We sell webcams and headsets to people who work, stream and record at home, and they keep asking for a microphone to go with them.
We need a USB desktop microphone on its own stand, with the look of studio equipment.

1. Volume: 50,000 a year. Factory cost: 25 dollars at most, tooling apart.
2. Size: no more than 125 mm of desk across, and 225 mm tall when upright. Mass: 850 g at most, for freight.
3. Aim: it tilts at least 30 degrees forward and back. Set finger-tight, it holds 0.3 to 0.8 N m, so that a knock doesn't move it but a firm hand can.
4. Standing: it stays up on a 10 degree slope at any tilt. On a level desk, a 2 N nudge at the middle of its body doesn't tip it.
5. Rough hands: with the foot held, it takes 50 N on the middle of the body from the front or side, down on the head, on any control, and on a plugged-in connector.
6. Pickup: one speaker in front, everyone round the table, or mute. One control does this, with settings a quarter turn apart. It is easy to find in a dim room, and takes 0.5 N m against its ends.
7. Sound: people speak from 150 to 250 mm. Puffs of breath, knocks on the desk and mains hum must not spoil the recording.
8. Connections: USB-C, which also powers it (5 V, 500 mA at most), and a 3.5 mm headphone socket with its own volume control. Straight plugs up to 40 mm long clear the stand at every tilt.
9. Boom arms: the body comes off its stand without tools and screws onto arms with the standard 5/8 inch, 27 thread.
10. Repair: the body opens with ordinary drivers and closes again without glue. From the user's seat, no screw heads show.

**Design reasoning**

## What the numbers ask

Three cases size the structure.

- **Push on the body.** 50 N at mid-body, with the foot held, bends the stand.
- **Slope and nudge.** Both set the foot's width and weight.
- **Plugs.** A 40 mm plug on a body about 64 mm across swings a long way round the tilt axis, and sets the stand's height.

At 50,000 a year, dies and moulds pay for themselves. The cost aim rules out machined housings and custom electrical parts.

## Where the body hangs, and other choices

| Choice | Taken | Alternative | Why it loses |
|---|---|---|---|
| Tilt axis | yoke, pivots near mid-body | hinge under the body | A 50 N push on the middle of the body puts 50 × 66 mm = 3.3 N m on the hinge, which may hold only 0.8 N m |
| Foot | hollow zinc | solid zinc | About 1.05 kg, over the limit by itself |
| | | hollow aluminium, same size | Tips at about 1.9 N; at 125 mm across it would pass, but takes more desk |
| Arm holes | keyholes, open to the rear | plain holes | Each arm must be sprung 3.2 mm to free the pivot nut |
| Selector | potentiometer with centre detent | rotary switch | Stock switches mostly step 30 degrees; small quarter-turn ones are few and dear |
| Lower housing | cast aluminium | moulded ABS | Needs a conductive coat against hum and a metal insert for the boom thread |

The body is 64 mm across and 133 mm long. Its pivot lies 2 mm from mid-length and 138.5 mm above the desk.

## A stand that lets plugs swing through

The sockets face the rear, with their mouths 31 mm from the body's axis. The far corner of a 40 mm USB plug is √(71² + 43²) = 83 mm from the pivot. The yoke's floor is 94 mm away, which leaves 11 mm.

The yoke is one steel strap, 19.5 × 2 mm. A 50 N side push gives each arm 25 N × 96 mm = 2.4 N m at its foot. With a section modulus of 13 mm³ that is 185 MPa, against 355 MPa yield. A 1.5 mm strap would see about 330 MPa. A push from the front twists the yoke's floor instead: 3 × 2.4 N m / (19.5 × 2²) = 92 MPa in shear.

The base is 110 mm across, with a 3 mm crown over eight pockets. It weighs roughly 0.36 kg, half of the whole.

## A pivot that holds, yet lets go of the body

From the body outward come a nylon washer, the arm, a bronze washer, three disc springs and the thumb knob. The knob's M5 stud screws into a nut keyed in the body. The bronze washer is keyed to the same nut, so tilting doesn't work the knob loose.

A step on the stud meets the nut's end and stops the knob. Without it, strong fingers would press the springs flat, and the grip would climb far past 0.8 N m. Fingers reach the stop at about 0.2 × 5 mm × 100 N = 0.1 N m.

The springs work in series. At the stop they have used 0.6 of their 1.35 mm travel and give 100 N. The four rubbing faces hold 2 × 100 N × (0.25 + 0.2) × 6.8 mm = 0.6 N m. Should the clamped parts come out 0.3 mm thinner or thicker in all, the springs give 62 or 119 N, and the pivot holds 0.38 or 0.73 N m. One stiffer spring, 10 mm across and 0.4 mm thick, would give 150 N at half travel, which makes 0.9 N m, and its 0.3 mm of travel couldn't take up that spread.

The nut is 8.5 mm round with flats 7 mm apart, and the arm's slot is 7.4 mm wide. The nut therefore passes only while the body lies flat. In use, the bronze washer's 11.7 mm spigot fills the 12 mm round and can't enter the slot at any tilt.

## Two capsules, one knob

Two cardioid capsules stand back to back. The front one alone hears the speaker, both together hear the table, and neither is mute.

The selector's stops lie at 90 degrees each way on a 300 degree potentiometer, so the wiper rests at 0.2, 0.5 and 0.8 of its track. Electronic switches on the main board follow it. The volume control is the same type of potentiometer, so one footprint and one knob socket serve both.

A tab on the selector meets stops in the light ring. 0.5 N m at 12.25 mm is 41 N, or 8 MPa on the contact face. The shaft is spared the torque, but takes the 41 N sideways. Green lamps light the ring, which marks the knob in the dark.

## Breath, knocks and hum

The woven steel dome has 0.6 mm wire at 2.5 mm pitch, so (1.9 / 2.5)² = 58% is open at the top, and less down the sides. About 5 mm of foam behind it breaks up breath. Rubber holders on soft legs carry the capsules. Mesh, cage and shell are joined to earth as a screen.

## Closing the body without glue

A 2 mm lip on shell and panel centres the cage's collar. Two M2.5 countersunk screws go in from the sides, behind the arms. Their tapped holes lie 0.1 mm low, so the cones pull the seam shut. The collar also shuts in the control panel, which slides into the shell from above.

Pushes on the volume knob land below the control board's lowest screws, so two pegs in the shell stand behind the board's lower edge.

## Pieces and how they are made

| Pieces | Material | Process | What it asks |
|---|---|---|---|
| Base | zinc | die-cast, drilled, powder coated | even walls, draft |
| Cage | zinc | die-cast with four slides, buffed, dark chrome | bars tapered toward the slides |
| Shell | aluminium A380 | die-cast, rim skimmed, drilled, tapped, painted | draft; a slide for the sockets' window |
| Yoke | steel S355 | progressive die, powder coated | one thickness, holes far from bends |
| Stem | steel S235 | turned, milled, projection welded to the yoke | weldable steel, a raised ring |
| Thumb knobs | aluminium 6061 | turned, anodised | bar sizes |
| Studs, pivot nuts | steel C10C | cold headed, zinc plated | modest heads |
| Keyed washers | bronze | pressed and sintered | two plain levels |
| Panel, chassis, deck, port plate, control knobs | ABS | injection moulded | draft, walls near 2 mm |
| Light ring | diffusing PC | injection moulded | straight pull |
| Capsule holders | natural rubber | compression moulded | undercuts that strip off |
| Pop liner | open-cell foam | foamed in a shut mould | plain cup |
| Foot pad | EPDM sheet | steel-rule die | flat shape |
| Two boards | FR4 | etched, placed, reflowed | screws near sockets and controls |

Bought: mesh dome formed to size, capsules, potentiometers, nylon washers, disc springs, a spring washer and screws.

## Order of assembly

1. Weld the stem to the yoke, in a jig that holds the stem by its flats. Coat them, screw them to the base and stick on the pad.
2. Screw the main board to the chassis and add the port plate. Lower them into the shell, push them 3.5 mm to the rear and screw from below.
3. Build the panel with ring, control board and knobs, connect it and slide it into the shell.
4. Fit the capsules to the deck, connect them and screw the deck down.
5. Fit mesh, nuts, nylon washers and foam to the cage. Plug in the earth lead, set the head on and drive the two collar screws.
6. Slide the body, on its back, into the yoke. Turn it up, then fit bronze washers, springs and thumb knobs. On each side, the springs' hollow faces look in, out and in.

## Check against the brief

| Target | Verdict |
|---|---|
| 1 Volume, cost | Volume suits the processes. Not costed; one potentiometer type, a strip yoke and near-net castings serve it. Before release, pieces, bought parts and assembly must be priced and added up against 25 dollars |
| 2 Size, mass | Met: 110 mm, 203 mm, 730 g |
| 3 Tilt range | Met: it turns all round |
| 3 Holding torque | 0.6 N m by the sum above, and 0.38 to 0.73 N m over a spread of 0.3 mm either way in the clamped parts. Friction varies too, so before release, samples must show that it holds 0.3 to 0.8 N m when finger-tight |
| 4 Slope | Met: with all mass at pivot height, 138.5 × tan 10° = 24 mm, inside the pad's 53 mm radius. A tilted body, under half of the mass, would have to be centred 58 mm from the pivot, almost at its end, to use up the other 29 mm |
| 4 Nudge | Met: 7.16 N × 53 / 138.5 = 2.7 N upright. At 2 N, 14 mm are left for a tilted body; its centre would have to lie 28 mm off the pivot, but shell and cage balance each other in part across it |
| 5 50 N pushes | Yoke met, 185 of 355 MPa. A 50 N push on either control or on a plug turns the body first (1.1 to 2.3 N m against 0.6). Weld, head, controls and sockets to be tested |
| 6 Pickup control | Quarter turns and ring met. Stops (8 MPa), the shaft's side load and patterns to be tested |
| 7 Breath, knocks, hum | To be tested; the plastic panel is a gap in the screen, and needs a conductive coat inside if hum gets through |
| 8 Power | 0.75 W / 5 V = 150 mA, to be measured |
| 8 Sockets, plug room | Met: 11 mm |
| 9 Boom | Met: thread 12 mm deep, no tools |
| 10 Repair, no screws in view | Repair met: two screws open the body, and no joint there is glued. Heads are hidden up to 30 degrees of tilt, from eyes at least 30 degrees above the underside; leaned further back, the body can show the two screws in its underside. Open: they need covers, or the buyer must say whether such tilts count |

Weak spots, of which I can't accept the last:

- The selector clicks only in the middle, and the ring stays green when muted.
- Very loud sound clips the converter unless the computer's input gain is turned down.
- The potentiometers must come with the shaft's flat toward the terminals at mid travel. A sample is checked before the knob's mould is cut.
- The control knobs hold by four crushed ribs and need a pull-off test.
- Off the stand, the bronze washers and springs are loose parts. The user must put each three springs back with their hollow faces in, out and in. Nested one way, they stand 0.8 + 2 × 0.35 = 1.5 mm high in a gap of 1.8 mm, and the pivot hardly holds. Before release, the stud needs a retainer that keeps its springs on in the right order; the model has none yet.

design.py (build123d, millimetres) builds the pieces and their assembly, and ends with product, the parts list, where each made piece names the folder of its shop programs. Its other words: bodies: what moves as one, the first standing still; joins: how the copies of a body hold; joints: a tree, each at 0 in the pose drawn; after: joints that move first; holds_by: the pair that keeps a setting, or hand, or load; stops: copies that meet at the end of a range; cables: drawn only; order: each copy with the way it comes from, and how far; show: about six seconds of the product at work; comes_out: pulls right out; yearly: how many are made in a year; spec: the ratings, loads, sizes and flows of such a product; turn: leaves its place by turning. Part 1 of 2:

FILE: design.py
"""USB desktop microphone: a body that tilts in a yoke on a round base."""
from math import atan2, cos, hypot, pi, radians, sin, sqrt, tan

from build123d import *


# Stand
BASE_D, BASE_H, CROWN_R = 110, 25, 92
BASE_WALL, BASE_RIM, BASE_RIB, BASE_POCKETS, BASE_DRAFT, WELL_D, BOLT_HOLE = 3, 4.5, 1.8, 8, 1.5, 14, 6.6
PAD_D, PAD_T = 106, 1.5
STEM_D, STEM_H, STEM_EDGE = 18, 16, 0.8
KEY_D, KEY_FLATS, KEY_H, STEM_THREAD, LOCK_T = 12, 10, 4, 6, 0.5  # M6
WELD_D, WELD_H = 12, 0.5
STRAP_W, STRAP_T, YOKE_FLOOR, YOKE_SLOPE, YOKE_H, KNEE_R, ELBOW_R = 19.5, 2, 30, 36, 96, 4, 8
LEAN = 30

# Pivot, from the body outward
EAR_D, EAR_Y, NUT_Y, NUT_D, NUT_H, NUT_SHANK, NUT_FLATS, NUT_L, NUT_PLAY = 14, 33.6, 30.4, 10, 1.5, 8.5, 7, 8.5, 0.2
RELIEF_D, RELIEF_H = 5.3, 1.2  # in the nut's mouth
PIVOT_HOLE, SLOT_W, SLOT_L, SLOT_MOUTH = 12, 7.4, 6.5, 11  # the arms' keyholes open to the rear
SPIGOT_D, SPIGOT_H = 11.7, 1.5  # on the keyed washer
WASHER_D, FRICTION_T, KEYED_T, SPRING_T, SPRING_H = 15, 1.6, 2, 0.35, 0.6  # three springs a side, in series
STUD_D, STUD_PITCH, STUD_L, STUD_PLAIN, STUD_HEAD, STUD_HEAD_H, STUD_EDGE, STOP_D, EASE = 5, 0.8, 11, 1, 10, 4, 0.5, 6.8, 240  # M5
KNURL = 0.08  # the stud is that much tight as a blank; its rolled teeth add 0.3 and aren't drawn
THUMB_D, THUMB_H, THUMB_EDGE = 18, 9.5, 1.2
RECESS_D, RECESS_H = 15.5, 3.2  # hides washer and springs

# Body: z runs along its axis from the pivot, the front looks to -x, and the near side to -y
BODY_R, SEAM_Z, BOTTOM_Z, CORNER_R, TAPER, SEAT_D = 32, -2, -68.5, 20, 0.7, 34
ROOM_R, FLOOR_Z, FLOOR_R, ROOM_CORNER, ROOM_TAPER = 29.7, -64.5, 19.5, 15.5, 1.2
WALL, DRAFT, CORE_DRAFT, PLAY, ROOT = 2, 1, 0.6, 0.15, 0.5
COLLAR_Z, COLLAR_EDGE, HOOP_Z, DOME_Z, DOME_R = 5.5, 0.3, 31, 35, 29.7
ARCH_Y, ARCH_R, BAR_W, BAR_DEPTH, BLEND = 15.5, 27.5, 3.6, 7, 0.8
MESH_PITCH, MESH_WIRE = 2.5, 0.6
RIM_R, RIM_T, EYE_D, EYE_HOLE, LINER_Z, LINER_T = 28.5, 0.5, 11.2, 8.8, 6, 5
LIP_T, REBATE_R, REBATE_L, LUG_W, LUG_T, LUG_TOP, LUG_THREAD = 1.2, 31, 18, 6, 3.6, -6, 2.5
TAIL_X, TAIL_Z, TAIL_D, DRAWBORE = 2.8, -10.2, 7.8, 0.1
PANEL_R, PANEL_Z = 19.5, -34
NOTCH_BACK, FLANGE_W, FLANGE_T, PEG_X, PEG_Y, PEG_H = 6, 2, 1.5, -15.8, 5.5, 12
BOOM_D, BOOM_PITCH, BOOM_DRILL, BOOM_DEPTH = 25.4 * 5 / 8, 25.4 / 27, 15, 12  # 5/8-27 UNS stand thread

# The sockets look to the rear, where plugs clear the yoke at every tilt
PORT_X, PORT_Z, PORT_W, PORT_H, PORT_R, PORT_BACK, PORT_T = 31, -29.5, 15, 33, 3.5, 26, 1.2
USB_Z, USB_AXIS, JACK_Z, SHIFT = -37, 1.65, -21, 3.5

# Controls; FACE and BACK are distances forward from the body's axis
KNOB_FACE, SELECTOR_Z, SELECTOR_D, VOLUME_Z, VOLUME_D = 39.5, -22.5, 26.5, -46.5, 9
RING_D, RING_BORE, RING_PROUD = 31.5, 27.5, 0.3
POINTER_R, POINTER_L, TICK_R, TICK_L, TICK_W, TICK_DEPTH, INDEX = 7.5, 3.5, 17.5, 1.5, 0.6, 0.3, 90
KNOB_BACK, RING_BACK, CONTROL_FACE, SWEEP, HUB_T, TAB_W, TAB_L, DOWEL_D = 27.5, 21, 19, 300, 1.4, 5, 3, 1.9
SHAFT_D, SHAFT_FLAT, SHAFT_L, GRIP, RIB_W, RIB_R, UNIT_H = 6, 4.5, 17.5, 0.2, 0.4, 0.3, 6.8  # 6 mm flatted control shafts

# Inside; places on a board are (to the right as seen from its parts, z)
DECK_Z, DECK_Y, CHASSIS_Y, POST_X, POST_L = -4, 27.7, 13.7, 5.5, 9
BOSS_D, PILOT_D, CLEAR_D, SINK = 5, 1.7, 2.5, 0.6  # for ST2.2 screws
BOARD_T, MAIN_X, MAIN_Y, MAIN_W, MAIN_TOP, MAIN_LOW, TONGUE_W = 1.6, 5.5, 3.7, 40, -8, -50, 27
CONTROL_W, CONTROL_TOP, CONTROL_LOW = 38, -5, -55.5
MAIN_HOLES = [(MAIN_X + s * 16, z) for s in (-1, 1) for z in (-12, -46)]
CONTROL_HOLES = [(s * 16, SELECTOR_Z + t * 14.5) for s in (-1, 1) for t in (-1, 1)]
PIN_HOLE, POT_PINS, POT_LUGS = 1, [(-11, y) for y in range(-5, 6, 2)], [(0, -5.8), (0, 5.8)]  # Bourns PTV112-4
HEADERS = {"front": (-4, -11), "rear": (2, -11), "earth": (15.5, -13.2), "harness": (-11.5, -29)}
HEADER_PITCH, CONTROL_HEADER, WIRE_SLOT, EARTH_SLOT = 1.25, (11, -47), (-1, -14), 7
CAPSULE_Z, FRONT_CAPSULE, REAR_CAPSULE, TERMINALS, HOLDER_GAP = 19, (14, 6.5), (9, 4.5), 3, 8
HOLDER_WALL, HOLDER_LIP, HOLDER_FOOT, PLUG_W, SQUEEZE = 2.5, 1, 16, 8, 0.4

YOKE_Z = PAD_T + BASE_H + STEM_H
PIVOT_Z = YOKE_Z + YOKE_H
ARM_Y = EAR_Y + FRICTION_T + STRAP_T
STUD_Y = ARM_Y + KEYED_T + 3 * SPRING_H
STOP_L = STUD_Y - (NUT_Y - RIM_T + NUT_L)
CROWN_Z = BASE_H - sqrt(CROWN_R**2 - (STEM_D / 2) ** 2)
ELBOW_Z = (ARM_Y - YOKE_FLOOR / 2) * tan(radians(YOKE_SLOPE))
KNOB_H = KNOB_FACE - KNOB_BACK
SEAT_H = BASE_H - KEY_H - ROOT - BASE_WALL
MAIN_FACE = MAIN_Y - BOARD_T
POSTS = [(-POST_X, CHASSIS_Y), (POST_X, CHASSIS_Y)]
SLOT_SIDE = [(0, SLOT_W / 2), (SLOT_L, SLOT_W / 2), (STRAP_W / 2 + 1, SLOT_MOUTH / 2)]
SLOT = [(x, -z) for x, z in SLOT_SIDE] + SLOT_SIDE[::-1]
UP, DOWN = (Align.CENTER, Align.CENTER, Align.MIN), (Align.CENTER, Align.CENTER, Align.MAX)
CUT, KEEP = Mode.SUBTRACT, Mode.INTERSECT
MIC = Location((0, 0, PIVOT_Z), (0, LEAN, 0))


# Shapes that pieces share


def run(height, angle=DRAFT):
    """How far a wall leans over its height."""
    return height * tan(radians(angle))


def front(forward, z=0):
    """A plane that faces the user."""
    return Plane(origin=(-forward, 0, z), x_dir=(0, -1, 0), z_dir=(-1, 0, 0))


def near(y):
    """A plane that faces the near side."""
    return Plane.XZ.offset(-y)


def radial(angle, r, z):
    """A plane that faces away from the body's axis; 0 degrees is the rear."""
    return Plane(Rot(0, 0, angle) * Location(Plane(origin=(r, 0, z), x_dir=(0, 1, 0), z_dir=(1, 0, 0))))


def tails(y, z=TAIL_Z):
    """The two places of the collar screws, which face outward."""
    return [Pos(TAIL_X, 0) * Location(radial(angle, y, z)) for angle in (-90, 90)]


def double_d(d, flats, turn=0):
    with BuildSketch() as section:
        Circle(d / 2)
        Rectangle(2 * d, flats, turn, mode=KEEP)
    return section.sketch


def nut_section(grow=0):
    return double_d(NUT_SHANK + grow, NUT_FLATS + grow, 90)


def ear(gap=0):
    """The outline of a pivot boss, whose tail takes a collar screw, less gap all round."""
    with BuildSketch() as outline:
        Circle(EAR_D / 2 - gap)
        with Locations((TAIL_X, TAIL_Z)):
            Circle(TAIL_D / 2 - gap)
        make_hull()
    return outline.sketch


def window(gap=0):
    """The outline of the port plate, less gap all round."""
    with BuildSketch(radial(0, PORT_BACK, PORT_Z)) as outline:
        RectangleRounded(PORT_W - 2 * gap, PORT_H - 2 * gap, PORT_R - gap)
    return outline.sketch


def cup(r, bottom, corner, taper, gap):
    """A tapering solid under the seam with a round corner, less gap all round."""
    with BuildPart() as solid:
        with BuildSketch(Plane.XZ) as side:
            foot = r - gap - run(SEAM_Z - bottom - gap, taper)
            Polygon((0, SEAM_Z), (0, bottom + gap), (foot, bottom + gap), (r - gap, SEAM_Z), align=None)
            fillet(side.vertices().group_by(Axis.Y)[0].sort_by(Axis.X)[-1], corner - gap)
        revolve()
    return solid.part


def skin(gap=0):
    return cup(BODY_R, BOTTOM_Z, CORNER_R, TAPER, gap)


def room(gap=0):
    return cup(ROOM_R, FLOOR_Z, ROOM_CORNER, ROOM_TAPER, gap)


def bullet(low, gap=0):
    """The room in the cage from z = low upward, less gap all round."""
    r = DOME_R - gap
    with BuildPart() as solid:
        with BuildSketch(Plane.XZ):
            with BuildLine():
                Polyline((0, DOME_Z + r), (0, low), (r + run(DOME_Z - low), low), (r, DOME_Z))
                CenterArc((0, DOME_Z), r, 0, 90)
            make_face()
        revolve()
    return solid.part


def lip():
    """Stands on shell and panel; it centres the collar and carries the mesh."""
    with BuildPart() as ring:
        with BuildSketch(Plane.XZ):
            with Locations((ROOM_R, SEAM_Z)):
                Trapezoid(LIP_T, -SEAM_Z, 90 - 2 * DRAFT, align=Align.MIN)
        revolve()
    return ring.part


def rebate(top=RIM_T + PLAY):
    """The room under the collar for the lip; it is flat behind the ears."""
    grow = run(REBATE_L + RIM_T + PLAY)
    with BuildPart() as solid:
        with BuildSketch(Plane.XY.offset(-REBATE_L)):
            add(double_d(2 * (REBATE_R + grow), 2 * (NUT_Y + grow)))
        extrude(amount=REBATE_L + top, taper=DRAFT)
    return solid.part


def eyes(d=EYE_D, y=NUT_Y):
    """A round along the pivot's axis."""
    with BuildPart() as solid:
        Cylinder(d / 2, 2 * y, rotation=(90, 0, 0))
    return solid.part


def notch(r, top=WALL):
    """The panel's U, run through the front of the body."""
    r += run(KNOB_BACK - NOTCH_BACK)
    with BuildPart() as solid:
        with BuildSketch():
            with BuildLine():
                arc = CenterArc((0, PANEL_Z), r, 180 + DRAFT, 180 - 2 * DRAFT)
                side = PolarLine(arc @ 1, top - (arc @ 1).Y, 90 - DRAFT, length_mode=LengthMode.VERTICAL)
                Polyline(side @ 1, (-(side @ 1).X, top), arc @ 0)
            make_face()
        extrude(amount=BODY_R, taper=DRAFT)
    return front(NOTCH_BACK) * solid.part


def pointed(d, height):
    """A drafted round that ends like a drill."""
    r = d / 2 - run(height, 2.5)
    with BuildPart() as solid:
        Cone(d / 2, r, height, align=UP)
        with Locations((0, 0, height)):
            Cone(r, 0, run(r, 31), align=UP)
        fillet(solid.edges().filter_by(GeomType.CIRCLE).sort_by(Axis.Z)[-1], 1)
    return solid.part


def pilot(depth):
    """A drafted hole for a tapping screw, from its mouth along z."""
    with BuildPart() as hole:
        Cone((PILOT_D + run(depth)) / 2, (PILOT_D - run(depth)) / 2, depth, align=UP)
    return hole.part


def flatted(grow=0):
    """The section of a control shaft; at mid travel, its flat faces the potentiometer's terminals."""
    with BuildSketch() as section:
        Circle((SHAFT_D + grow) / 2)
        with Locations((SHAFT_D - SHAFT_FLAT, 0)):
            Rectangle(SHAFT_D + grow, 2 * SHAFT_D, mode=KEEP)
    return section.sketch


def shaft_socket():
    """A knob's drafted bore clears the shaft; four straight ribs with a lead-in are crushed, and grip it."""
    with BuildPart() as socket:
        extrude(flatted(2 * PLAY), KNOB_H - WALL, taper=CORE_DRAFT)
        with BuildSketch():
            with PolarLocations(SHAFT_D / 2, 2, -45, 180):
                Rectangle(1, RIB_W)
            with Locations((SHAFT_D / 2 - SHAFT_FLAT, 0)), GridLocations(0, SHAFT_D / 2, 1, 2):
                Rectangle(1, RIB_W)
            add(flatted(-GRIP), mode=CUT)
        extrude(amount=KNOB_H, mode=CUT)
        extrude(flatted(3 * PLAY), KNOB_H / 2, taper=4)
    return socket.part


# Made pieces


def make_base():
    with BuildPart() as pocket:
        with BuildSketch() as sector:
            Polygon((0, 0), *(Vector(BASE_D, 0).rotate(Axis.Z, s * 180 / BASE_POCKETS) for s in (1, 3)), align=None)
            offset(amount=-BASE_RIB / 2)
            Circle(BASE_D / 2 - BASE_RIM, mode=KEEP)
            Circle(WELL_D / 2 + WALL, mode=CUT)
            fillet(sector.vertices(), 2)
        extrude(amount=BASE_H, taper=BASE_DRAFT)
        with Locations((0, 0, CROWN_Z)):
            Sphere(CROWN_R - BASE_WALL, mode=KEEP)
        fillet(pocket.faces().filter_by(GeomType.SPHERE).edges(), 1)
    with BuildPart() as base:
        with BuildSketch():
            Circle(BASE_D / 2)
        extrude(amount=BASE_H, taper=BASE_DRAFT)
        with Locations((0, 0, CROWN_Z)):
            Sphere(CROWN_R, mode=KEEP)
        fillet(base.faces().filter_by(GeomType.SPHERE).edges().sort_by(SortBy.LENGTH)[-1], 0.5)
        with PolarLocations(0, BASE_POCKETS):
            add(pocket.part, mode=CUT)
        with BuildSketch():  # well for the screw
            Circle(WELL_D / 2)
        extrude(amount=SEAT_H, taper=BASE_DRAFT, mode=CUT)
        fillet(base.faces(Select.LAST).filter_by(Axis.Z).sort_by(Axis.Z)[-1].edges(), ROOT)
        with BuildSketch(Plane.XY.offset(BASE_H)):  # keyed socket
            add(double_d(KEY_D + 4 * PLAY, KEY_FLATS + 4 * PLAY))
        extrude(amount=SEAT_H + BASE_WALL - BASE_H, taper=2, mode=CUT)
        fillet(base.faces(Select.LAST).filter_by(Axis.Z).edges(), ROOT)
        Hole(BOLT_HOLE / 2)
    return base.part


def make_pad():
    with BuildPart() as pad:
        Cylinder(PAD_D / 2, PAD_T, align=UP)
        Hole(WELL_D / 2)
    return pad.part


def make_stem():
    with BuildPart() as stem:
        Cylinder(STEM_D / 2, STEM_H - WELD_H, align=UP)
        fillet(stem.edges().sort_by(Axis.Z)[0], STEM_EDGE)
        extrude(double_d(KEY_D, KEY_FLATS), -KEY_H)
        with Locations((0, 0, STEM_H)):  # ring projection, vented by the tapped hole; drawn as it is before the weld flattens it
            Cone(WELD_D / 2 + 2 * WELD_H, WELD_D / 2 + WELD_H, WELD_H, align=DOWN)
            CounterSinkHole(STEM_THREAD / 2, WELD_D / 2, counter_sink_angle=90)
    return stem.part


def make_yoke():
    half = [(YOKE_FLOOR / 2, 0), (ARM_Y, ELBOW_Z), (ARM_Y, YOKE_H + STRAP_W)]
    radii = [r + STRAP_T for r in (ELBOW_R, KNEE_R, KNEE_R, ELBOW_R)]
    with BuildPart() as yoke:
        with BuildSketch(Plane.YZ):
            with BuildLine():
                FilletPolyline(*[(-y, z) for y, z in half[::-1]], *half, radius=radii)
                offset(amount=STRAP_T, side=Side.LEFT)
            make_face()
        extrude(amount=STRAP_W, both=True)
        with BuildSketch(Plane.XZ):
            SlotCenterToCenter(2 * YOKE_H, STRAP_W, rotation=90)
            with Locations((0, YOKE_H)):
                Circle(PIVOT_HOLE / 2, mode=CUT)
                Polygon(*SLOT, align=None, mode=CUT)
        extrude(amount=BASE_D, both=True, mode=KEEP)
    return yoke.part


def make_thumb_knob():
    with BuildPart() as knob:
        Cylinder(THUMB_D / 2, THUMB_H, align=UP)
        chamfer(knob.edges().sort_by(Axis.Z)[-1], THUMB_EDGE)
        Cylinder(RECESS_D / 2, RECESS_H, align=UP, mode=CUT)
        Cylinder(STUD_HEAD / 2, RECESS_H + STUD_HEAD_H, align=UP, mode=CUT)
    return knob.part


def make_stud():
    """Its step meets the nut's end, so that the springs alone set the grip."""
    with BuildPart() as stud:
        Cylinder((STUD_HEAD + KNURL) / 2, STUD_HEAD_H, align=UP)
        Cylinder(STOP_D / 2, STOP_L, align=DOWN)
        Cylinder(STUD_D / 2, STUD_L, align=DOWN)
        ends = stud.edges().sort_by(Axis.Z)
        chamfer([ends[0], ends[-1]], STUD_EDGE)
    return stud.part


def make_pivot_nut():
    """Slips into its ear from inside, and its flats carry the keyed washer."""
    with BuildPart() as nut:
        Cylinder(NUT_SHANK / 2, NUT_L, align=DOWN)
        chamfer(nut.edges().sort_by(Axis.Z)[0], STUD_EDGE / 2)
        extrude(nut_section(), -NUT_L, mode=KEEP)
        Cylinder(NUT_D / 2, NUT_H, align=UP)
        with Locations(Location((0, 0, -NUT_L), (180, 0, 0))):  # the relief clears the run-out of the stud's thread
            CounterBoreHole(STUD_D / 2, RELIEF_D / 2, RELIEF_H)
    return nut.part


def make_keyed_washer():
    """Turns with the body, so that tilting doesn't work the thumb knob; its spigot is the journal in the arm, and can't pass the slot."""
    with BuildPart() as washer:
        Cylinder(WASHER_D / 2, KEYED_T, align=UP)
        Cylinder(SPIGOT_D / 2, SPIGOT_H, align=DOWN)
        extrude(nut_section(NUT_PLAY), KEYED_T, both=True, mode=CUT)
    return washer.part


def shell_casting():
    with BuildPart() as ribs:  # take the collar screws and carry the deck
        with BuildSketch(Plane.XY.offset(DECK_Z)):
            with Locations((TAIL_X, 0)), GridLocations(0, 2 * ROOM_R, 1, 2):
                RectangleRounded(LUG_W, 2 * LUG_T, 1)
        extrude(amount=FLOOR_Z - DECK_Z, taper=-DRAFT)
        add(room(-ROOT), mode=KEEP)
    with BuildPart() as pockets:  # take the cage's ears, whose tails lie on their floors
        extrude(near(-DECK_Y) * ear(-PLAY), EAR_Y - DECK_Y)
        mirror(about=Plane.XZ)
        add(rebate(LUG_TOP), mode=CUT)
    with BuildPart() as shell:
        add(skin())
        with Locations((0, 0, BOTTOM_Z + 0.7)):  # seam round the seat, where a stand's lock ring bears on metal
            Torus(SEAT_D / 2, 0.35, mode=CUT)
        add(room(), mode=CUT)
        with Locations((0, 0, FLOOR_Z)):  # flat floor for the chassis
            Cone(FLOOR_R, FLOOR_R + 1, 3, align=UP, mode=CUT)
        add(ribs.part)
        fillet(shell.edges(Select.NEW).filter_by(lambda edge: edge.center().Z < DECK_Z - 1), BLEND)
        add(lip())
        add([notch(PANEL_R), pockets.part], mode=CUT)
        extrude(window(), BODY_R - PORT_BACK, taper=-DRAFT, mode=CUT)
        with Locations((0, 0, FLOOR_Z)):  # boss for the stand thread
            add(pointed(BOOM_D + 5.2, BOOM_DEPTH - 3))
        fillet(shell.edges(Select.LAST).sort_by(Axis.Z)[0], BLEND)
        with Locations((0, 0, BOTTOM_Z)):
            add(pointed(BOOM_DRILL - 0.5, BOOM_DEPTH), mode=CUT)
        with Locations((PEG_X, -PEG_Y, FLOOR_Z), (PEG_X, PEG_Y, FLOOR_Z)):  # back the control board against a push on the knobs
            Cone(1.9, 1.3, PEG_H, align=UP)
    return shell.part


def make_shell():
    with BuildPart() as shell:
        add(shell_casting())
        with Locations(Location((0, 0, BOTTOM_Z), (180, 0, 0))):
            Hole(BOOM_D / 2, BOOM_DEPTH)
        with Locations(*(Location((*at, BOTTOM_Z), (180, 0, 0)) for at in POSTS)):  # for ISO 7050 ST2.2
            CounterSinkHole(CLEAR_D / 2, 1.9 + SINK, FLOOR_Z - BOTTOM_Z, 90)
        with Locations(*tails(BODY_R, TAIL_Z - DRAWBORE)):  # lie low, so that the screws' cones draw the seam shut
            Hole(LUG_THREAD / 2, 2 * LUG_T)
    return shell.part

def make_cage():
    with BuildSketch() as bar:
        Trapezoid(BAR_W, BAR_DEPTH, 85, align=(Align.CENTER, Align.MAX))
        fillet(bar.vertices().group_by(Axis.Y)[-1], 1)
    with BuildPart() as arches:
        with BuildLine(Plane.XZ.offset(ARCH_Y)) as crest:
            Line((ARCH_R, 0), (ARCH_R, DOME_Z))
            CenterArc((0, DOME_Z), ARCH_R, 0, 180)
            Line((-ARCH_R, DOME_Z), (-ARCH_R, 0))
        with BuildSketch(Plane(origin=crest.line @ 0, x_dir=(0, -1, 0))):
            add(bar.sketch)
        sweep(path=crest.line)
        mirror(about=Plane.XZ)
        add(bullet(-EAR_D, BLEND), mode=CUT)
    with BuildPart() as ears:  # lie behind the yoke's arms
        extrude(near(-DECK_Y) * ear(), EAR_Y - DECK_Y, taper=2)
        mirror(about=Plane.XZ)
    with BuildPart() as cage:
        with BuildSketch(Plane.XZ) as collar:
            inner = BODY_R - BAR_DEPTH
            Polygon((inner, SEAM_Z), (BODY_R, SEAM_Z), (BODY_R, COLLAR_Z), (inner, COLLAR_Z + run(BAR_DEPTH, 10)), align=None)
            fillet(collar.vertices().group_by(Axis.X)[-1], COLLAR_EDGE)
        with BuildSketch(Plane(origin=(BODY_R, 0, HOOP_Z), x_dir=(0, 0, 1), z_dir=(0, 1, 0))):
            add(bar.sketch)
        revolve()
        add(arches.part)
        fillet(cage.edges(Select.NEW), BLEND)
        add(ears.part)
        for hollow in (bullet(-EAR_D), rebate(), eyes(EYE_D + 2 * PLAY)):
            add(hollow, mode=CUT)
        for angle in (-90, 90):  # keyed holes for the nuts
            extrude(radial(angle, DECK_Y, 0) * nut_section(NUT_PLAY / 2), EAR_D / 2, taper=-DRAFT, mode=CUT)
        with Locations(*tails(EAR_Y)):  # for ISO 10642 M2.5
            CounterSinkHole(1.45, 2.9, 2 * WALL, 90)
    return cage.part


def make_liner():
    with BuildPart() as liner:
        add(bullet(LINER_Z, 2 * MESH_WIRE - SQUEEZE))
        add(bullet(LINER_Z, 2 * MESH_WIRE + LINER_T), mode=CUT)
    return liner.part

def make_panel():
    with BuildPart() as bosses:
        with Locations(front(CONTROL_FACE)), Locations(*CONTROL_HOLES):
            Cone(2.2, 2.2 + run(BODY_R), BODY_R, align=UP)
        add(skin(WALL / 2), mode=KEEP)
    with BuildPart() as ticks:
        with BuildSketch(front(CONTROL_FACE, SELECTOR_Z)):
            with PolarLocations(TICK_R, 3, 0, 3 * INDEX):
                Rectangle(TICK_L, TICK_W)
        extrude(amount=BODY_R)
        add(skin(TICK_DEPTH), mode=CUT)
    with BuildPart() as flange:  # laps behind the shell's wall
        add(room(-ROOT) & notch(PANEL_R - PLAY, DECK_Z))
        add(room(PLAY) & notch(PANEL_R + FLANGE_W, DECK_Z))
        add([room(FLANGE_T), notch(PANEL_R - FLANGE_W)], mode=CUT)
    with BuildPart() as ribs:  # are crushed in the shell's notch, so that the panel doesn't rattle
        with BuildSketch(front(CONTROL_FACE)):
            with Locations(*((s * (PANEL_R + run(z - PANEL_Z) - RIB_R / 3), z) for s in (-1, 1) for z in (2 * DECK_Z, PANEL_Z))):
                Circle(RIB_R)
        extrude(amount=KNOB_BACK - CONTROL_FACE, taper=DRAFT)
        add(skin(ROOT), mode=KEEP)
        add(room(ROOT), mode=CUT)
    with BuildPart() as panel:
        add(skin())
        add(room(), mode=CUT)
        add(lip())
        add(notch(PANEL_R - PLAY), mode=KEEP)
        add([flange.part, ribs.part, bosses.part])
        add(ticks.part, mode=CUT)
        with BuildSketch(front(CONTROL_FACE)):
            with Locations((0, SELECTOR_Z)):
                Circle(RING_D / 2 + PLAY)
            with Locations((0, VOLUME_Z)):
                Circle(VOLUME_D / 2 + 0.25)
        extrude(amount=BODY_R, taper=-DRAFT, mode=CUT)
        with Locations(front(CONTROL_FACE)), Locations(*CONTROL_HOLES):
            add(pilot(6.2), mode=CUT)
    return panel.part


def make_light_ring():
    back, length = front(RING_BACK, SELECTOR_Z), BODY_R + 1 - RING_BACK
    with BuildPart() as feet:  # are pinched between board and panel, and dowelled in the board
        with BuildSketch(back) as soles:
            with PolarLocations(RING_D / 2, 4, 45):
                Rectangle(3.6, 2.4)
        extrude(soles.sketch, length, taper=DRAFT)
        extrude(soles.sketch, CONTROL_FACE - RING_BACK, taper=DRAFT)
        with Locations(front(CONTROL_FACE, SELECTOR_Z)), PolarLocations(RING_D / 2, 4, 45):
            Cylinder(DOWEL_D / 2, BOARD_T, align=DOWN)
        add(room(), mode=KEEP)
    with BuildPart() as ring:
        with Locations(back):
            Cone(RING_D / 2 + run(length) / 2, RING_D / 2 - run(length) / 2, length, align=UP)
            Cone(RING_BORE / 2 - run(length), RING_BORE / 2, length, align=UP, mode=CUT)
        add(skin(-RING_PROUD), mode=KEEP)
        add(feet.part)
        with BuildSketch(back):  # stops for the selector's tab
            with Locations((0, TAB_W / 2 - run(KNOB_BACK - RING_BACK))), GridLocations(SELECTOR_D - 1.5, 0, 2, 1):
                Rectangle(3, WALL, align=(Align.CENTER, Align.MIN))
        extrude(amount=KNOB_BACK - RING_BACK - 2 * PLAY, taper=DRAFT)
    return ring.part


def make_selector_knob():
    depth, inside = KNOB_H - WALL, SELECTOR_D / 2 - WALL
    with BuildPart() as knob:
        Cone(SELECTOR_D / 2, SELECTOR_D / 2 - run(KNOB_H), KNOB_H, align=UP)
        chamfer(knob.edges().sort_by(Axis.Z)[-1], 1.5)
        Cone(inside, inside - run(depth), depth, align=UP, mode=CUT)  # hollow round a hub
        extrude(flatted(2 * HUB_T), depth, taper=-DRAFT)
        with BuildSketch(Plane.XY.offset(depth)):  # ribs tie the hub to the skirt
            with PolarLocations(0, 2, 0, 180):
                Rectangle(2 * inside + 1, 0.6 * WALL)
        extrude(amount=ROOT - depth, taper=CORE_DRAFT)
        fillet(knob.edges().filter_by_position(Axis.Z, depth - 0.1, depth + 0.1), ROOT)
        add(shaft_socket(), mode=CUT)
        with BuildSketch():  # the tab meets the stops, so that hub and shaft don't bear the hand's torque
            Circle(SELECTOR_D / 2)
            Circle(inside, mode=CUT)
            Rectangle(TAB_W, SELECTOR_D, align=(Align.CENTER, Align.MAX), mode=KEEP)
        extrude(amount=-TAB_L, taper=DRAFT)
        with BuildSketch(Plane.XY.offset(KNOB_H)):
            with Locations((0, POINTER_R)):
                Rectangle(TICK_W, POINTER_L)
        extrude(amount=-TICK_DEPTH, mode=CUT)
    return knob.part


def make_volume_knob():
    with BuildPart() as knob:
        Cone(VOLUME_D / 2, VOLUME_D / 2 - run(KNOB_H), KNOB_H, align=UP)
        fillet(knob.edges().sort_by(Axis.Z)[-1], 0.4)
        add(shaft_socket(), mode=CUT)
    return knob.part


def make_port_plate():
    """A tray on the sockets, whose mouths are flush with its face; the board's edge holds its wings against the shell."""
    depth = PORT_X - PORT_BACK
    with BuildPart() as plate:
        with BuildSketch(radial(0, PORT_BACK, PORT_Z)):
            RectangleRounded(PORT_W + 2 * FLANGE_W, PORT_H - 2 * PORT_R, 1)
        extrude(amount=depth, taper=DRAFT)
        add(room(), mode=KEEP)
        extrude(window(PLAY / 3), depth, taper=DRAFT)
        fillet(plate.faces().sort_by(Axis.X)[-1].edges(), ROOT)
        extrude(window(PORT_T + PLAY), depth - PORT_T, taper=DRAFT, mode=CUT)
        fillet(plate.faces(Select.LAST).sort_by(Axis.X)[-1].edges(), ROOT)
        with BuildSketch(radial(0, PORT_X, 0)):
            with Locations((MAIN_FACE - USB_AXIS, USB_Z)):  # USB-C receptacle, 8.94 x 3.26
                RectangleRounded(3.6, 9.3, 0.4)
            with Locations((MAIN_FACE, JACK_Z - 0.45)):  # 3.5 mm headphone socket
                RectangleRounded(5.8, 8, 0.4, align=(Align.MAX, Align.CENTER))
        extrude(amount=-PORT_T, mode=CUT)
    return plate.part


def make_chassis():
    middle = near(CHASSIS_Y)
    with BuildPart() as chassis:
        with BuildSketch(middle):
            with Locations((MAIN_X, DECK_Z)):
                Rectangle(MAIN_W - 2.4, DECK_Z - MAIN_LOW, align=(Align.CENTER, Align.MAX))
            with Locations((0, DECK_Z)):
                Rectangle(2 * POST_X, DECK_Z - FLOOR_Z, align=(Align.CENTER, Align.MAX))
        extrude(amount=WALL / 2, both=True)
        with BuildSketch(middle):
            with Locations((0, (DECK_Z + FLOOR_Z) / 2)), GridLocations(2 * POST_X - 3, 0, 2, 1):
                Rectangle(1.6, DECK_Z - FLOOR_Z - 2 * POST_L)
        extrude(amount=-6, taper=DRAFT)
        fillet(chassis.edges(Select.NEW), RIB_R)
        with BuildSketch(near(MAIN_Y)):
            with Locations(*MAIN_HOLES):
                Circle(BOSS_D / 2 - RIB_R)
        extrude(amount=MAIN_Y - CHASSIS_Y, taper=-DRAFT)
        fillet(chassis.edges(Select.NEW), RIB_R)
        with Locations(near(MAIN_Y)), Locations(*MAIN_HOLES):
            add(pilot(CHASSIS_Y + WALL / 2 - MAIN_Y), rotation=(180, 0, 0), mode=CUT)
        with Locations((0, 0, FLOOR_Z), Location((0, 0, DECK_Z), (0, 180, 0))), Locations(*POSTS):
            Cylinder(BOSS_D / 2, POST_L, align=UP)
            add(pilot(POST_L - WALL), mode=CUT)
    return chassis.part


def make_deck():
    with BuildPart() as deck:
        with BuildSketch():
            add(double_d(2 * (ROOM_R - PLAY), 2 * DECK_Y))
            for s, (_, length) in ((-1, FRONT_CAPSULE), (1, REAR_CAPSULE)):
                with Locations((s * ((HOLDER_GAP + length) / 2 + HOLDER_LIP), 0)):
                    Rectangle(length + 2 * HOLDER_LIP, PLUG_W, mode=CUT)
            with Locations(WIRE_SLOT):
                SlotOverall(11, 4, mode=CUT)
            with Locations(*POSTS):
                Circle(CLEAR_D / 2, mode=CUT)
        extrude(amount=WALL)
        with BuildSketch(Plane.XY.offset(WALL)):  # rim that the liner stands on
            Circle(DOME_R - LINER_T + 0.8)
            Circle(DOME_R - LINER_T - 0.8, mode=CUT)
        extrude(amount=LINER_Z - DECK_Z - WALL, taper=DRAFT)
        fillet(deck.edges(Select.LAST).group_by(Axis.Z)[0], ROOT)
        with BuildSketch():  # way to the earth lead's header
            with Locations((HEADERS["earth"][0] - 3, 0)):
                RectangleRounded(ROOM_R, EARTH_SLOT, 1, align=(Align.MIN, Align.CENTER))
        extrude(amount=LINER_Z - DECK_Z, taper=-DRAFT, mode=CUT)
    return deck.part


def holder(d, length):
    """A ring with a lip at each end, on two soft legs; its barbed plug pinches the deck, and the capsule's rear vents stay open."""
    sole, r = DECK_Z + WALL - CAPSULE_Z, d / 2 + HOLDER_WALL
    with BuildPart() as mount:
        with BuildSketch():
            with Locations((0, sole)):
                Trapezoid(HOLDER_FOOT, -sole, 83, align=(Align.CENTER, Align.MIN))
                Rectangle(PLUG_W, WALL - SQUEEZE, align=(Align.CENTER, Align.MAX))
            with Locations((0, sole + HOLDER_WALL)):
                Trapezoid(HOLDER_FOOT - 2 * HOLDER_WALL - 0.6, -sole - HOLDER_WALL, 83, align=(Align.CENTER, Align.MIN), mode=CUT)
            with Locations((0, sole - WALL + SQUEEZE)):
                Trapezoid(PLUG_W + 1.4, 3, 65, rotation=180, align=(Align.CENTER, Align.MIN))
            Circle(r)
            Circle(d / 2 - HOLDER_LIP, mode=CUT)
        extrude(amount=length + 2 * HOLDER_LIP)
        with Locations((0, 0, HOLDER_LIP)):
            Cylinder((d - SQUEEZE) / 2, length, align=UP, mode=CUT)
    return mount.part


def make_front_holder():
    return holder(*FRONT_CAPSULE)


def make_rear_holder():
    return holder(*REAR_CAPSULE)


def make_main_board():
    with BuildPart() as board:
        with BuildSketch() as outline:
            with Locations((MAIN_X, MAIN_TOP)):
                Rectangle(MAIN_W, MAIN_TOP - MAIN_LOW, align=(Align.CENTER, Align.MAX))
            with Locations((0, PORT_Z)):
                Rectangle(PORT_X - PORT_T, TONGUE_W, align=(Align.MIN, Align.CENTER))
            fillet(outline.vertices(), 1)
            with Locations(*MAIN_HOLES):
                Circle(CLEAR_D / 2, mode=CUT)
        extrude(amount=BOARD_T)
    return board.part


def make_control_board():
    with BuildPart() as board:
        with BuildSketch() as outline:
            with Locations((0, CONTROL_TOP)):
                Rectangle(CONTROL_W, CONTROL_TOP - CONTROL_LOW, align=(Align.CENTER, Align.MAX))
            fillet(outline.vertices().group_by(Axis.Y)[-1], 1)
            fillet(outline.vertices().group_by(Axis.Y)[0], 6)
            with Locations(*CONTROL_HOLES):
                Circle(CLEAR_D / 2, mode=CUT)
            with Locations((0, SELECTOR_Z)), PolarLocations(RING_D / 2, 4, 45):
                Circle(DOWEL_D / 2 + 0.1, mode=CUT)
            with Locations((0, SELECTOR_Z), (0, VOLUME_Z)):
                with Locations(*POT_PINS):
                    Circle(PIN_HOLE / 2, mode=CUT)
                with Locations(*POT_LUGS):
                    SlotOverall(2.9, 2, rotation=90, mode=CUT)
        extrude(amount=BOARD_T)
    return board.part


# Bought parts


def make_mesh():
    """A ready-formed grille of plain-woven wire cloth, soldered to a rim ring; the weave closes up toward its four diagonals."""
    with BuildPart() as ring:  # its flange stands on the lip, and the pivot nuts clamp its two cupped eyes to the cage
        extrude(double_d(2 * (REBATE_R - PLAY), 2 * (NUT_Y - PLAY)), RIM_T)
        Cylinder(RIM_R + RIM_T, COLLAR_Z, align=UP)
        add(eyes())
        Cylinder(RIM_R, EAR_D, mode=CUT)
        add([eyes(EYE_D - 2 * RIM_T, NUT_Y - RIM_T), eyes(EYE_HOLE)], mode=CUT)
    r = DOME_R - MESH_WIRE - 0.05
    rim = r * pi / 2 + DOME_Z - RIM_T

    def on_dome(u, v, crimp=0):
        s, a = hypot(u, v), atan2(v, u)
        a, down = a + 0.11 * (s / rim) ** 2 * sin(4 * a), min(s / r, pi / 2)
        skirt = s - r * down
        out = Vector(sin(down) * cos(a), sin(down) * sin(a), cos(down))
        return Vector(0, 0, DOME_Z - skirt) + out * (r + crimp + run(skirt))

    wires, corners = [], [Vector(MESH_WIRE / 2, 0).rotate(Axis.Z, a) for a in range(0, 360, 90)]
    for i in range(int(rim / MESH_PITCH + 0.5)):
        u, rings = (i + 0.5) * MESH_PITCH, []
        end = sqrt(rim**2 - u**2)
        count = int(end / MESH_PITCH) + 1
        for j in range(-count, count):
            v = {-count: -end, count - 1: end}.get(j, (j + 0.5) * MESH_PITCH)
            at, along = on_dome(u, v, (-1) ** (i + j) * MESH_WIRE / 2), on_dome(u, v + 0.1) - on_dome(u, v - 0.1)
            across = Plane(origin=at, x_dir=along.cross(on_dome(u, v, 1) - at), z_dir=along)
            rings.append(Wire.make_polygon([across.from_local_coords(corner) for corner in corners]))
        sides = [Face.make_surface_from_curves(*pair) for a, b in zip(rings, rings[1:]) for pair in zip(a.edges(), b.edges())]
        wires.append(Solid(Shell([*sides, Face(rings[0]), Face(rings[-1])])))
    half = [part for wire in wires for turn in (0, 90) for part in (wire.rotate(Axis.Z, turn) - eyes()).solids()]
    return Compound([ring.solid(), *half, *(part.rotate(Axis.Z, 180) for part in half)])


def make_capsule(d, length):
    with BuildPart() as can:
        Cylinder(d / 2, length, align=UP)
        chamfer(can.edges().filter_by(GeomType.CIRCLE), 0.3)
        with Locations((0, 0, length)), PolarLocations(d / 4, 6):
            Hole(d / 16, 0.4)
        with GridLocations(TERMINALS, 0, 2, 1):
            Cylinder(0.7, 0.5, align=DOWN)
    return can.part


def make_potentiometer():
    with BuildPart() as pot:
        Box(12.8, 11.4, UNIT_H, align=UP)
        Box(11.6, 11.4, 1.5, align=(Align.MAX, Align.CENTER, Align.MIN))
        with Locations(*POT_PINS):
            Cylinder(0.45, 3, align=DOWN)
        with Locations(*POT_LUGS):
            Cylinder(0.95, 3, align=DOWN)
        add(make_shaft(0.05), mode=CUT)
    return pot.part


def make_shaft(play=0):
    with BuildPart() as shaft:
        with Locations((0, 0, UNIT_H / 2)):
            Cylinder(4.5 + play, 2 + 2 * play)
            Cylinder(SHAFT_D / 2 + play, KNOB_BACK - CONTROL_FACE - UNIT_H / 2, align=UP)
        extrude(Plane.XY.offset(SHAFT_L) * flatted(), UNIT_H - SHAFT_L)
    return shaft.part


def make_screw(d, length, head_d, head_h, sunk=False, key=0):
    """Pan, cap or countersunk head, with a hexagon socket of size key or a cross recess."""
    top = 0 if sunk else head_h
    with BuildPart() as screw:
        Cylinder(d / 2, length, align=DOWN)
        if sunk:
            Cone(d / 2, head_d / 2, head_h, align=DOWN)
        else:
            Cylinder(head_d / 2, head_h, align=UP)
            fillet(screw.edges().sort_by(Axis.Z)[-1], 0.6)
        with BuildSketch(Plane.XY.offset(top)):
            if key:
                RegularPolygon(key / 2, 6, major_radius=False)
            else:
                with PolarLocations(0, 2, 0, 180):
                    Rectangle(d, d / 4)
        extrude(amount=-0.55 * head_h, mode=CUT)
    return screw.part


def make_washer(bore, d, t):
    with BuildPart() as washer:
        Cylinder(d / 2, t, align=UP)
        Hole(bore / 2)
    return washer.part


def make_disc_spring():
    """Pressed by 0.2 of its 0.45 mm travel, where it gives 100 N."""
    with BuildPart() as spring:
        with BuildSketch(Plane.XZ):
            Polygon((7, 0), (7, SPRING_T), (3.6, SPRING_H), (3.6, SPRING_H - SPRING_T), align=None)
        revolve()
    return spring.part


# Assembly


def on(plane):
    """A place in the body, as it leans."""
    return MIC * Location(plane)


def pivots(y):
    """The two places on the pivot's axis that face outward; the first is the near one."""
    return [on(radial(angle, y, 0)) for angle in (-90, 90)]


if __name__ == "__main__":
    pot, shaft, flip = make_potentiometer(), make_shaft(), Rot(180, 0, 0)
    board_screw, plate_screw = make_screw(2.2, 6.5, 4.2, 1.8), make_screw(2.2, 9.5, 3.8, 0.8, sunk=True)
    collar_screw = make_screw(LUG_THREAD, 8, 5.6, 1.55, sunk=True, key=1.5)
    assembly = Compound(children=[
        Location((0, 0, PAD_T)) * make_base(),  # Base-1
        Location() * make_pad(),  # Foot pad-1
        Location((0, 0, PAD_T + BASE_H)) * make_stem(),  # Stem-1
        Location((0, 0, YOKE_Z)) * make_yoke(),  # Yoke-1
        Location((0, 0, PAD_T + SEAT_H - LOCK_T)) * make_washer(6.4, 12, LOCK_T),  # Lock washer-1
        Location((0, 0, PAD_T + SEAT_H - LOCK_T)) * flip * make_screw(STEM_THREAD, 12, 10, 6, key=5),  # Base screw-1
        MIC * make_shell(),  # Shell-1
        MIC * make_cage(),  # Cage-1
        MIC * make_mesh(),  # Mesh dome-1
        MIC * make_liner(),  # Pop liner-1
        MIC * make_panel(),  # Control panel-1
        MIC * make_light_ring(),  # Light ring-1
        MIC * make_chassis(),  # Chassis-1
        MIC * Pos(0, 0, DECK_Z) * make_deck(),  # Deck-1
        MIC * make_port_plate(),  # Port plate-1
        on(near(MAIN_Y)) * make_main_board(),  # Main board-1
        on(front(CONTROL_FACE - BOARD_T)) * make_control_board(),  # Control board-1
        on(front(CONTROL_FACE, SELECTOR_Z)) * pot,  # Selector potentiometer-1
        on(front(CONTROL_FACE, SELECTOR_Z)) * shaft,  # Selector shaft-1
        on(front(KNOB_BACK, SELECTOR_Z)) * make_selector_knob(),  # Selector knob-1
        on(front(CONTROL_FACE, VOLUME_Z)) * pot,  # Potentiometer-1
        on(front(CONTROL_FACE, VOLUME_Z)) * shaft,  # Potentiometer shaft-1
        on(front(KNOB_BACK, VOLUME_Z)) * make_volume_knob(),  # Volume knob-1
        on(radial(180, HOLDER_GAP / 2, CAPSULE_Z)) * make_front_holder(),  # Front holder-1
        on(radial(0, HOLDER_GAP / 2, CAPSULE_Z)) * make_rear_holder(),  # Rear holder-1
        on(radial(180, HOLDER_GAP / 2 + HOLDER_LIP, CAPSULE_Z)) * make_capsule(*FRONT_CAPSULE),  # Front capsule-1
        on(radial(0, HOLDER_GAP / 2 + HOLDER_LIP, CAPSULE_Z)) * make_capsule(*REAR_CAPSULE),  # Rear capsule-1
        *[on(near(MAIN_FACE)) * Pos(*at) * board_screw for at in MAIN_HOLES],  # Tapping screw
        *[on(front(CONTROL_FACE - BOARD_T)) * Pos(*at) * flip * board_screw for at in CONTROL_HOLES],  # Tapping screw
        *[MIC * Pos(*at, DECK_Z + WALL) * board_screw for at in POSTS],  # Tapping screw
        *[MIC * Pos(*at, BOTTOM_Z + SINK) * flip * plate_screw for at in POSTS],  # Plate screw
        *[MIC * place * collar_screw for place in tails(EAR_Y - DRAWBORE, TAIL_Z - DRAWBORE)],  # Collar screw
        *[place * flip * make_pivot_nut() for place in pivots(NUT_Y - RIM_T)],  # Pivot nut
        *[place * make_washer(8.4, WASHER_D, FRICTION_T) for place in pivots(EAR_Y)],  # Friction washer
        *[place * make_keyed_washer() for place in pivots(ARM_Y)],  # Keyed washer
        *[place * seat * make_disc_spring() for seat in (Location(), Pos(0, 0, 2 * SPRING_H) * flip, Pos(0, 0, 2 * SPRING_H))
          for place in pivots(ARM_Y + KEYED_T)],  # Disc spring
        *[place * make_stud() for place in pivots(STUD_Y)],  # Stud
        *[place * make_thumb_knob() for place in pivots(STUD_Y - RECESS_H)],  # Thumb knob
    ])

def spot(x, y, z):
    """A point of the body, as it leans."""
    return list((MIC * Pos(x, y, z)).position)


def way(x, y, z):
    """A direction in the body, as it leans."""
    return list(Vector(x, y, z).rotate(Axis.Y, LEAN))


def made(name, material, finish, **more):
    return {name: {"folder": name.lower().replace(" ", "_"), "material": material, "finish": finish, **more}}


def thread(male, d, pitch, start, end):
    return [{"male": male, "d": d, "pitch": pitch, "from": [0, 0, start], "to": [0, 0, end]}]


def put(names, source=None, travel=20):
    return {"put": names.split(", "), **({"from": list(source), "travel": travel} if source else {})}


def cable(colour, *stations):
    return {"d": 0.8, "finish": colour + " plastic", "through": [["mic", spot(*at), way(*heading)] for at, heading in stations]}


def pad(header, right=0, up=0):
    """A cable's last station, at a header of the main board."""
    x, z = HEADERS[header]
    return (x + right, MAIN_FACE, z + up), (0, 1, -0.5)


ABOVE, BELOW, AHEAD, BEHIND, NEAR = way(0, 0, 1), way(0, 0, -1), way(-1, 0, 0), way(1, 0, 0), way(0, -1, 0)
SIDES = ((1, "near", -1), (2, "far", 1))
SELECTOR = "dual potentiometer Bourns PTV112-4, 10k linear, centre detent, 300 degrees, 6 mm flatted shaft, flat toward the terminals at the detent"
POT = "dual potentiometer Bourns PTV112-4, 10k log, 300 degrees, 6 mm flatted shaft"
CAPSULE = "cardioid electret capsule {} x {}, 2 to 10 V, -45 dB"
BLACK, SATIN = "#141516 plastic", "#141516 paint"
product = {
    "name": "USB desktop microphone",
    "yearly": 50000,

    "pieces": {
        **made("Base", "zinc", SATIN),
        **made("Foot pad", "rubber EPDM", "black rubber"),
        **made("Stem", "mild steel S235", SATIN),
        **made("Yoke", "structural steel S355", SATIN),
        **made("Thumb knob", "aluminium 6061-T6", "black anodised"),
        **made("Stud", "cold-heading steel C10C", "zinc steel", threads=thread(True, STUD_D, STUD_PITCH, -STOP_L - STUD_PLAIN, -STUD_L)),
        **made("Pivot nut", "cold-heading steel C10C", "zinc steel", threads=thread(False, STUD_D, STUD_PITCH, NUT_H, RELIEF_H - NUT_L)),
        **made("Keyed washer", "sintered bronze", "bronze"),
        **made("Shell", "aluminium A380", SATIN),
        **made("Cage", "zinc", "#4a4d51 chrome"),
        **made("Pop liner", "foam", "#0a0a0b foam"),
        **made("Control panel", "ABS", BLACK),
        **made("Light ring", "PC", "#3cf046 plastic"),
        **made("Selector knob", "ABS", BLACK),
        **made("Volume knob", "ABS", BLACK),
        **made("Port plate", "ABS", BLACK),
        **made("Chassis", "ABS", BLACK),
        **made("Deck", "ABS", BLACK),
        **made("Front holder", "rubber NR", "black rubber"),
        **made("Rear holder", "rubber NR", "black rubber"),
        **made("Main board", "FR4", "green plastic"),
        **made("Control board", "FR4", "green plastic"),
        "Mesh dome": {"bought": "woven wire microphone grille, dome 60 x 65, wire 0.6, on a tinned rim ring with earth lead and plug",
                      "material": "steel", "finish": "blackened steel"},
        "Front capsule": {"bought": CAPSULE.format(*FRONT_CAPSULE), "material": "aluminium", "finish": "aluminium", "grams": 2},
        "Rear capsule": {"bought": CAPSULE.format(*REAR_CAPSULE), "material": "aluminium", "finish": "aluminium", "grams": 1},
        "Selector potentiometer": {"bought": SELECTOR, "finish": "dark green plastic", "grams": 3},
        "Selector shaft": {"bought": SELECTOR, "finish": BLACK, "grams": 1},
        "Potentiometer": {"bought": POT, "finish": "dark green plastic", "grams": 3},
        "Potentiometer shaft": {"bought": POT, "finish": BLACK, "grams": 1},
        "Base screw": {"bought": "ISO4762 M6x12"},
        "Lock washer": {"bought": "DIN137 M6"},
        "Tapping screw": {"bought": "TAPPING 2.2x6.5"},
        "Plate screw": {"bought": "countersunk tapping screw ISO 7050 ST2.2 x 9.5", "material": "steel", "finish": "blackened steel",
                        "threads": thread(True, 2.2, -0.8, -1.1, -9.5)},
        "Collar screw": {"bought": "ISO10642 M2.5x8", "finish": "blackened steel"},
        "Friction washer": {"bought": "nylon washer DIN 433, 8.4 x 15 x 1.6", "material": "PA6", "finish": BLACK},
        "Disc spring": {"bought": "disc spring DIN 2093 C14, 7.2 x 14 x 0.35, free height 0.8, 123 N", "material": "spring steel", "finish": "blackened steel"},
    },
    "bodies": {
        "stand": ["Base-1", "Foot pad-1", "Stem-1", "Yoke-1"],
        "mic": [f"{name}-1" for name in (
            "Shell", "Cage", "Mesh dome", "Pop liner", "Control panel", "Light ring", "Chassis", "Deck", "Port plate", "Main board",
            "Control board", "Selector potentiometer", "Potentiometer", "Front holder", "Rear holder", "Front capsule", "Rear capsule")]
        + [f"{name}-{k}" for name in ("Plate screw", "Collar screw", "Pivot nut", "Friction washer", "Keyed washer") for k in (1, 2)]
        + [f"Disc spring-{k}" for k in range(1, 7)]
        + [f"Tapping screw-{k}" for k in range(1, 11)],
        "selector": ["Selector shaft-1", "Selector knob-1"],
        "volume": ["Potentiometer shaft-1", "Volume knob-1"],
        **{f"{side} knob": [f"Stud-{k}", f"Thumb knob-{k}"] for k, side, _ in SIDES},
    },
    "joins": [
        ["Stem-1", "Yoke-1", "weld"],  # ring projection weld
        ["Foot pad-1", "Base-1", "glue"], ["Pop liner-1", "Mesh dome-1", "press"],
        ["Selector potentiometer-1", "Control board-1", "solder"], ["Potentiometer-1", "Control board-1", "solder"],
        ["Selector knob-1", "Selector shaft-1", "press"], ["Volume knob-1", "Potentiometer shaft-1", "press"],
        *([f"{end} capsule-1", f"{end} holder-1", "press"] for end in ("Front", "Rear")),
        *([f"{end} holder-1", "Deck-1", "snap"] for end in ("Front", "Rear")),
        *([f"Friction washer-{k}", f"Pivot nut-{k}", "press"] for k in (1, 2)),  # keeps both on the body
        *([f"Stud-{k}", f"Thumb knob-{k}", "press"] for k in (1, 2)),
    ],
    "joints": [
        {"name": "tilt", "type": "hinge", "on": "stand", "moves": "mic", "at": spot(0, 0, 0), "axis": [0, 1, 0],
         "after": {"near clamp": EASE, "far clamp": EASE}, "holds_by": ["Friction washer-1", "Yoke-1"]},
        *({"name": f"{side} clamp", "type": "screw", "on": "mic", "moves": f"{side} knob", "at": spot(0, 0, 0), "axis": [0, s, 0],
           "pitch": STUD_PITCH, "range": [0, 360 * STUD_L / STUD_PITCH], "comes_out": True} for _, side, s in SIDES),
        {"name": "pattern", "type": "hinge", "on": "mic", "moves": "selector", "at": spot(-KNOB_BACK, 0, SELECTOR_Z), "axis": BEHIND,
         "range": [-INDEX, INDEX], "holds_by": ["Selector potentiometer-1", "Selector shaft-1"]},
        {"name": "volume", "type": "hinge", "on": "mic", "moves": "volume", "at": spot(-KNOB_BACK, 0, VOLUME_Z), "axis": BEHIND,
         "range": [-SWEEP / 2, SWEEP / 2], "holds_by": ["Potentiometer-1", "Potentiometer shaft-1"]},
    ],
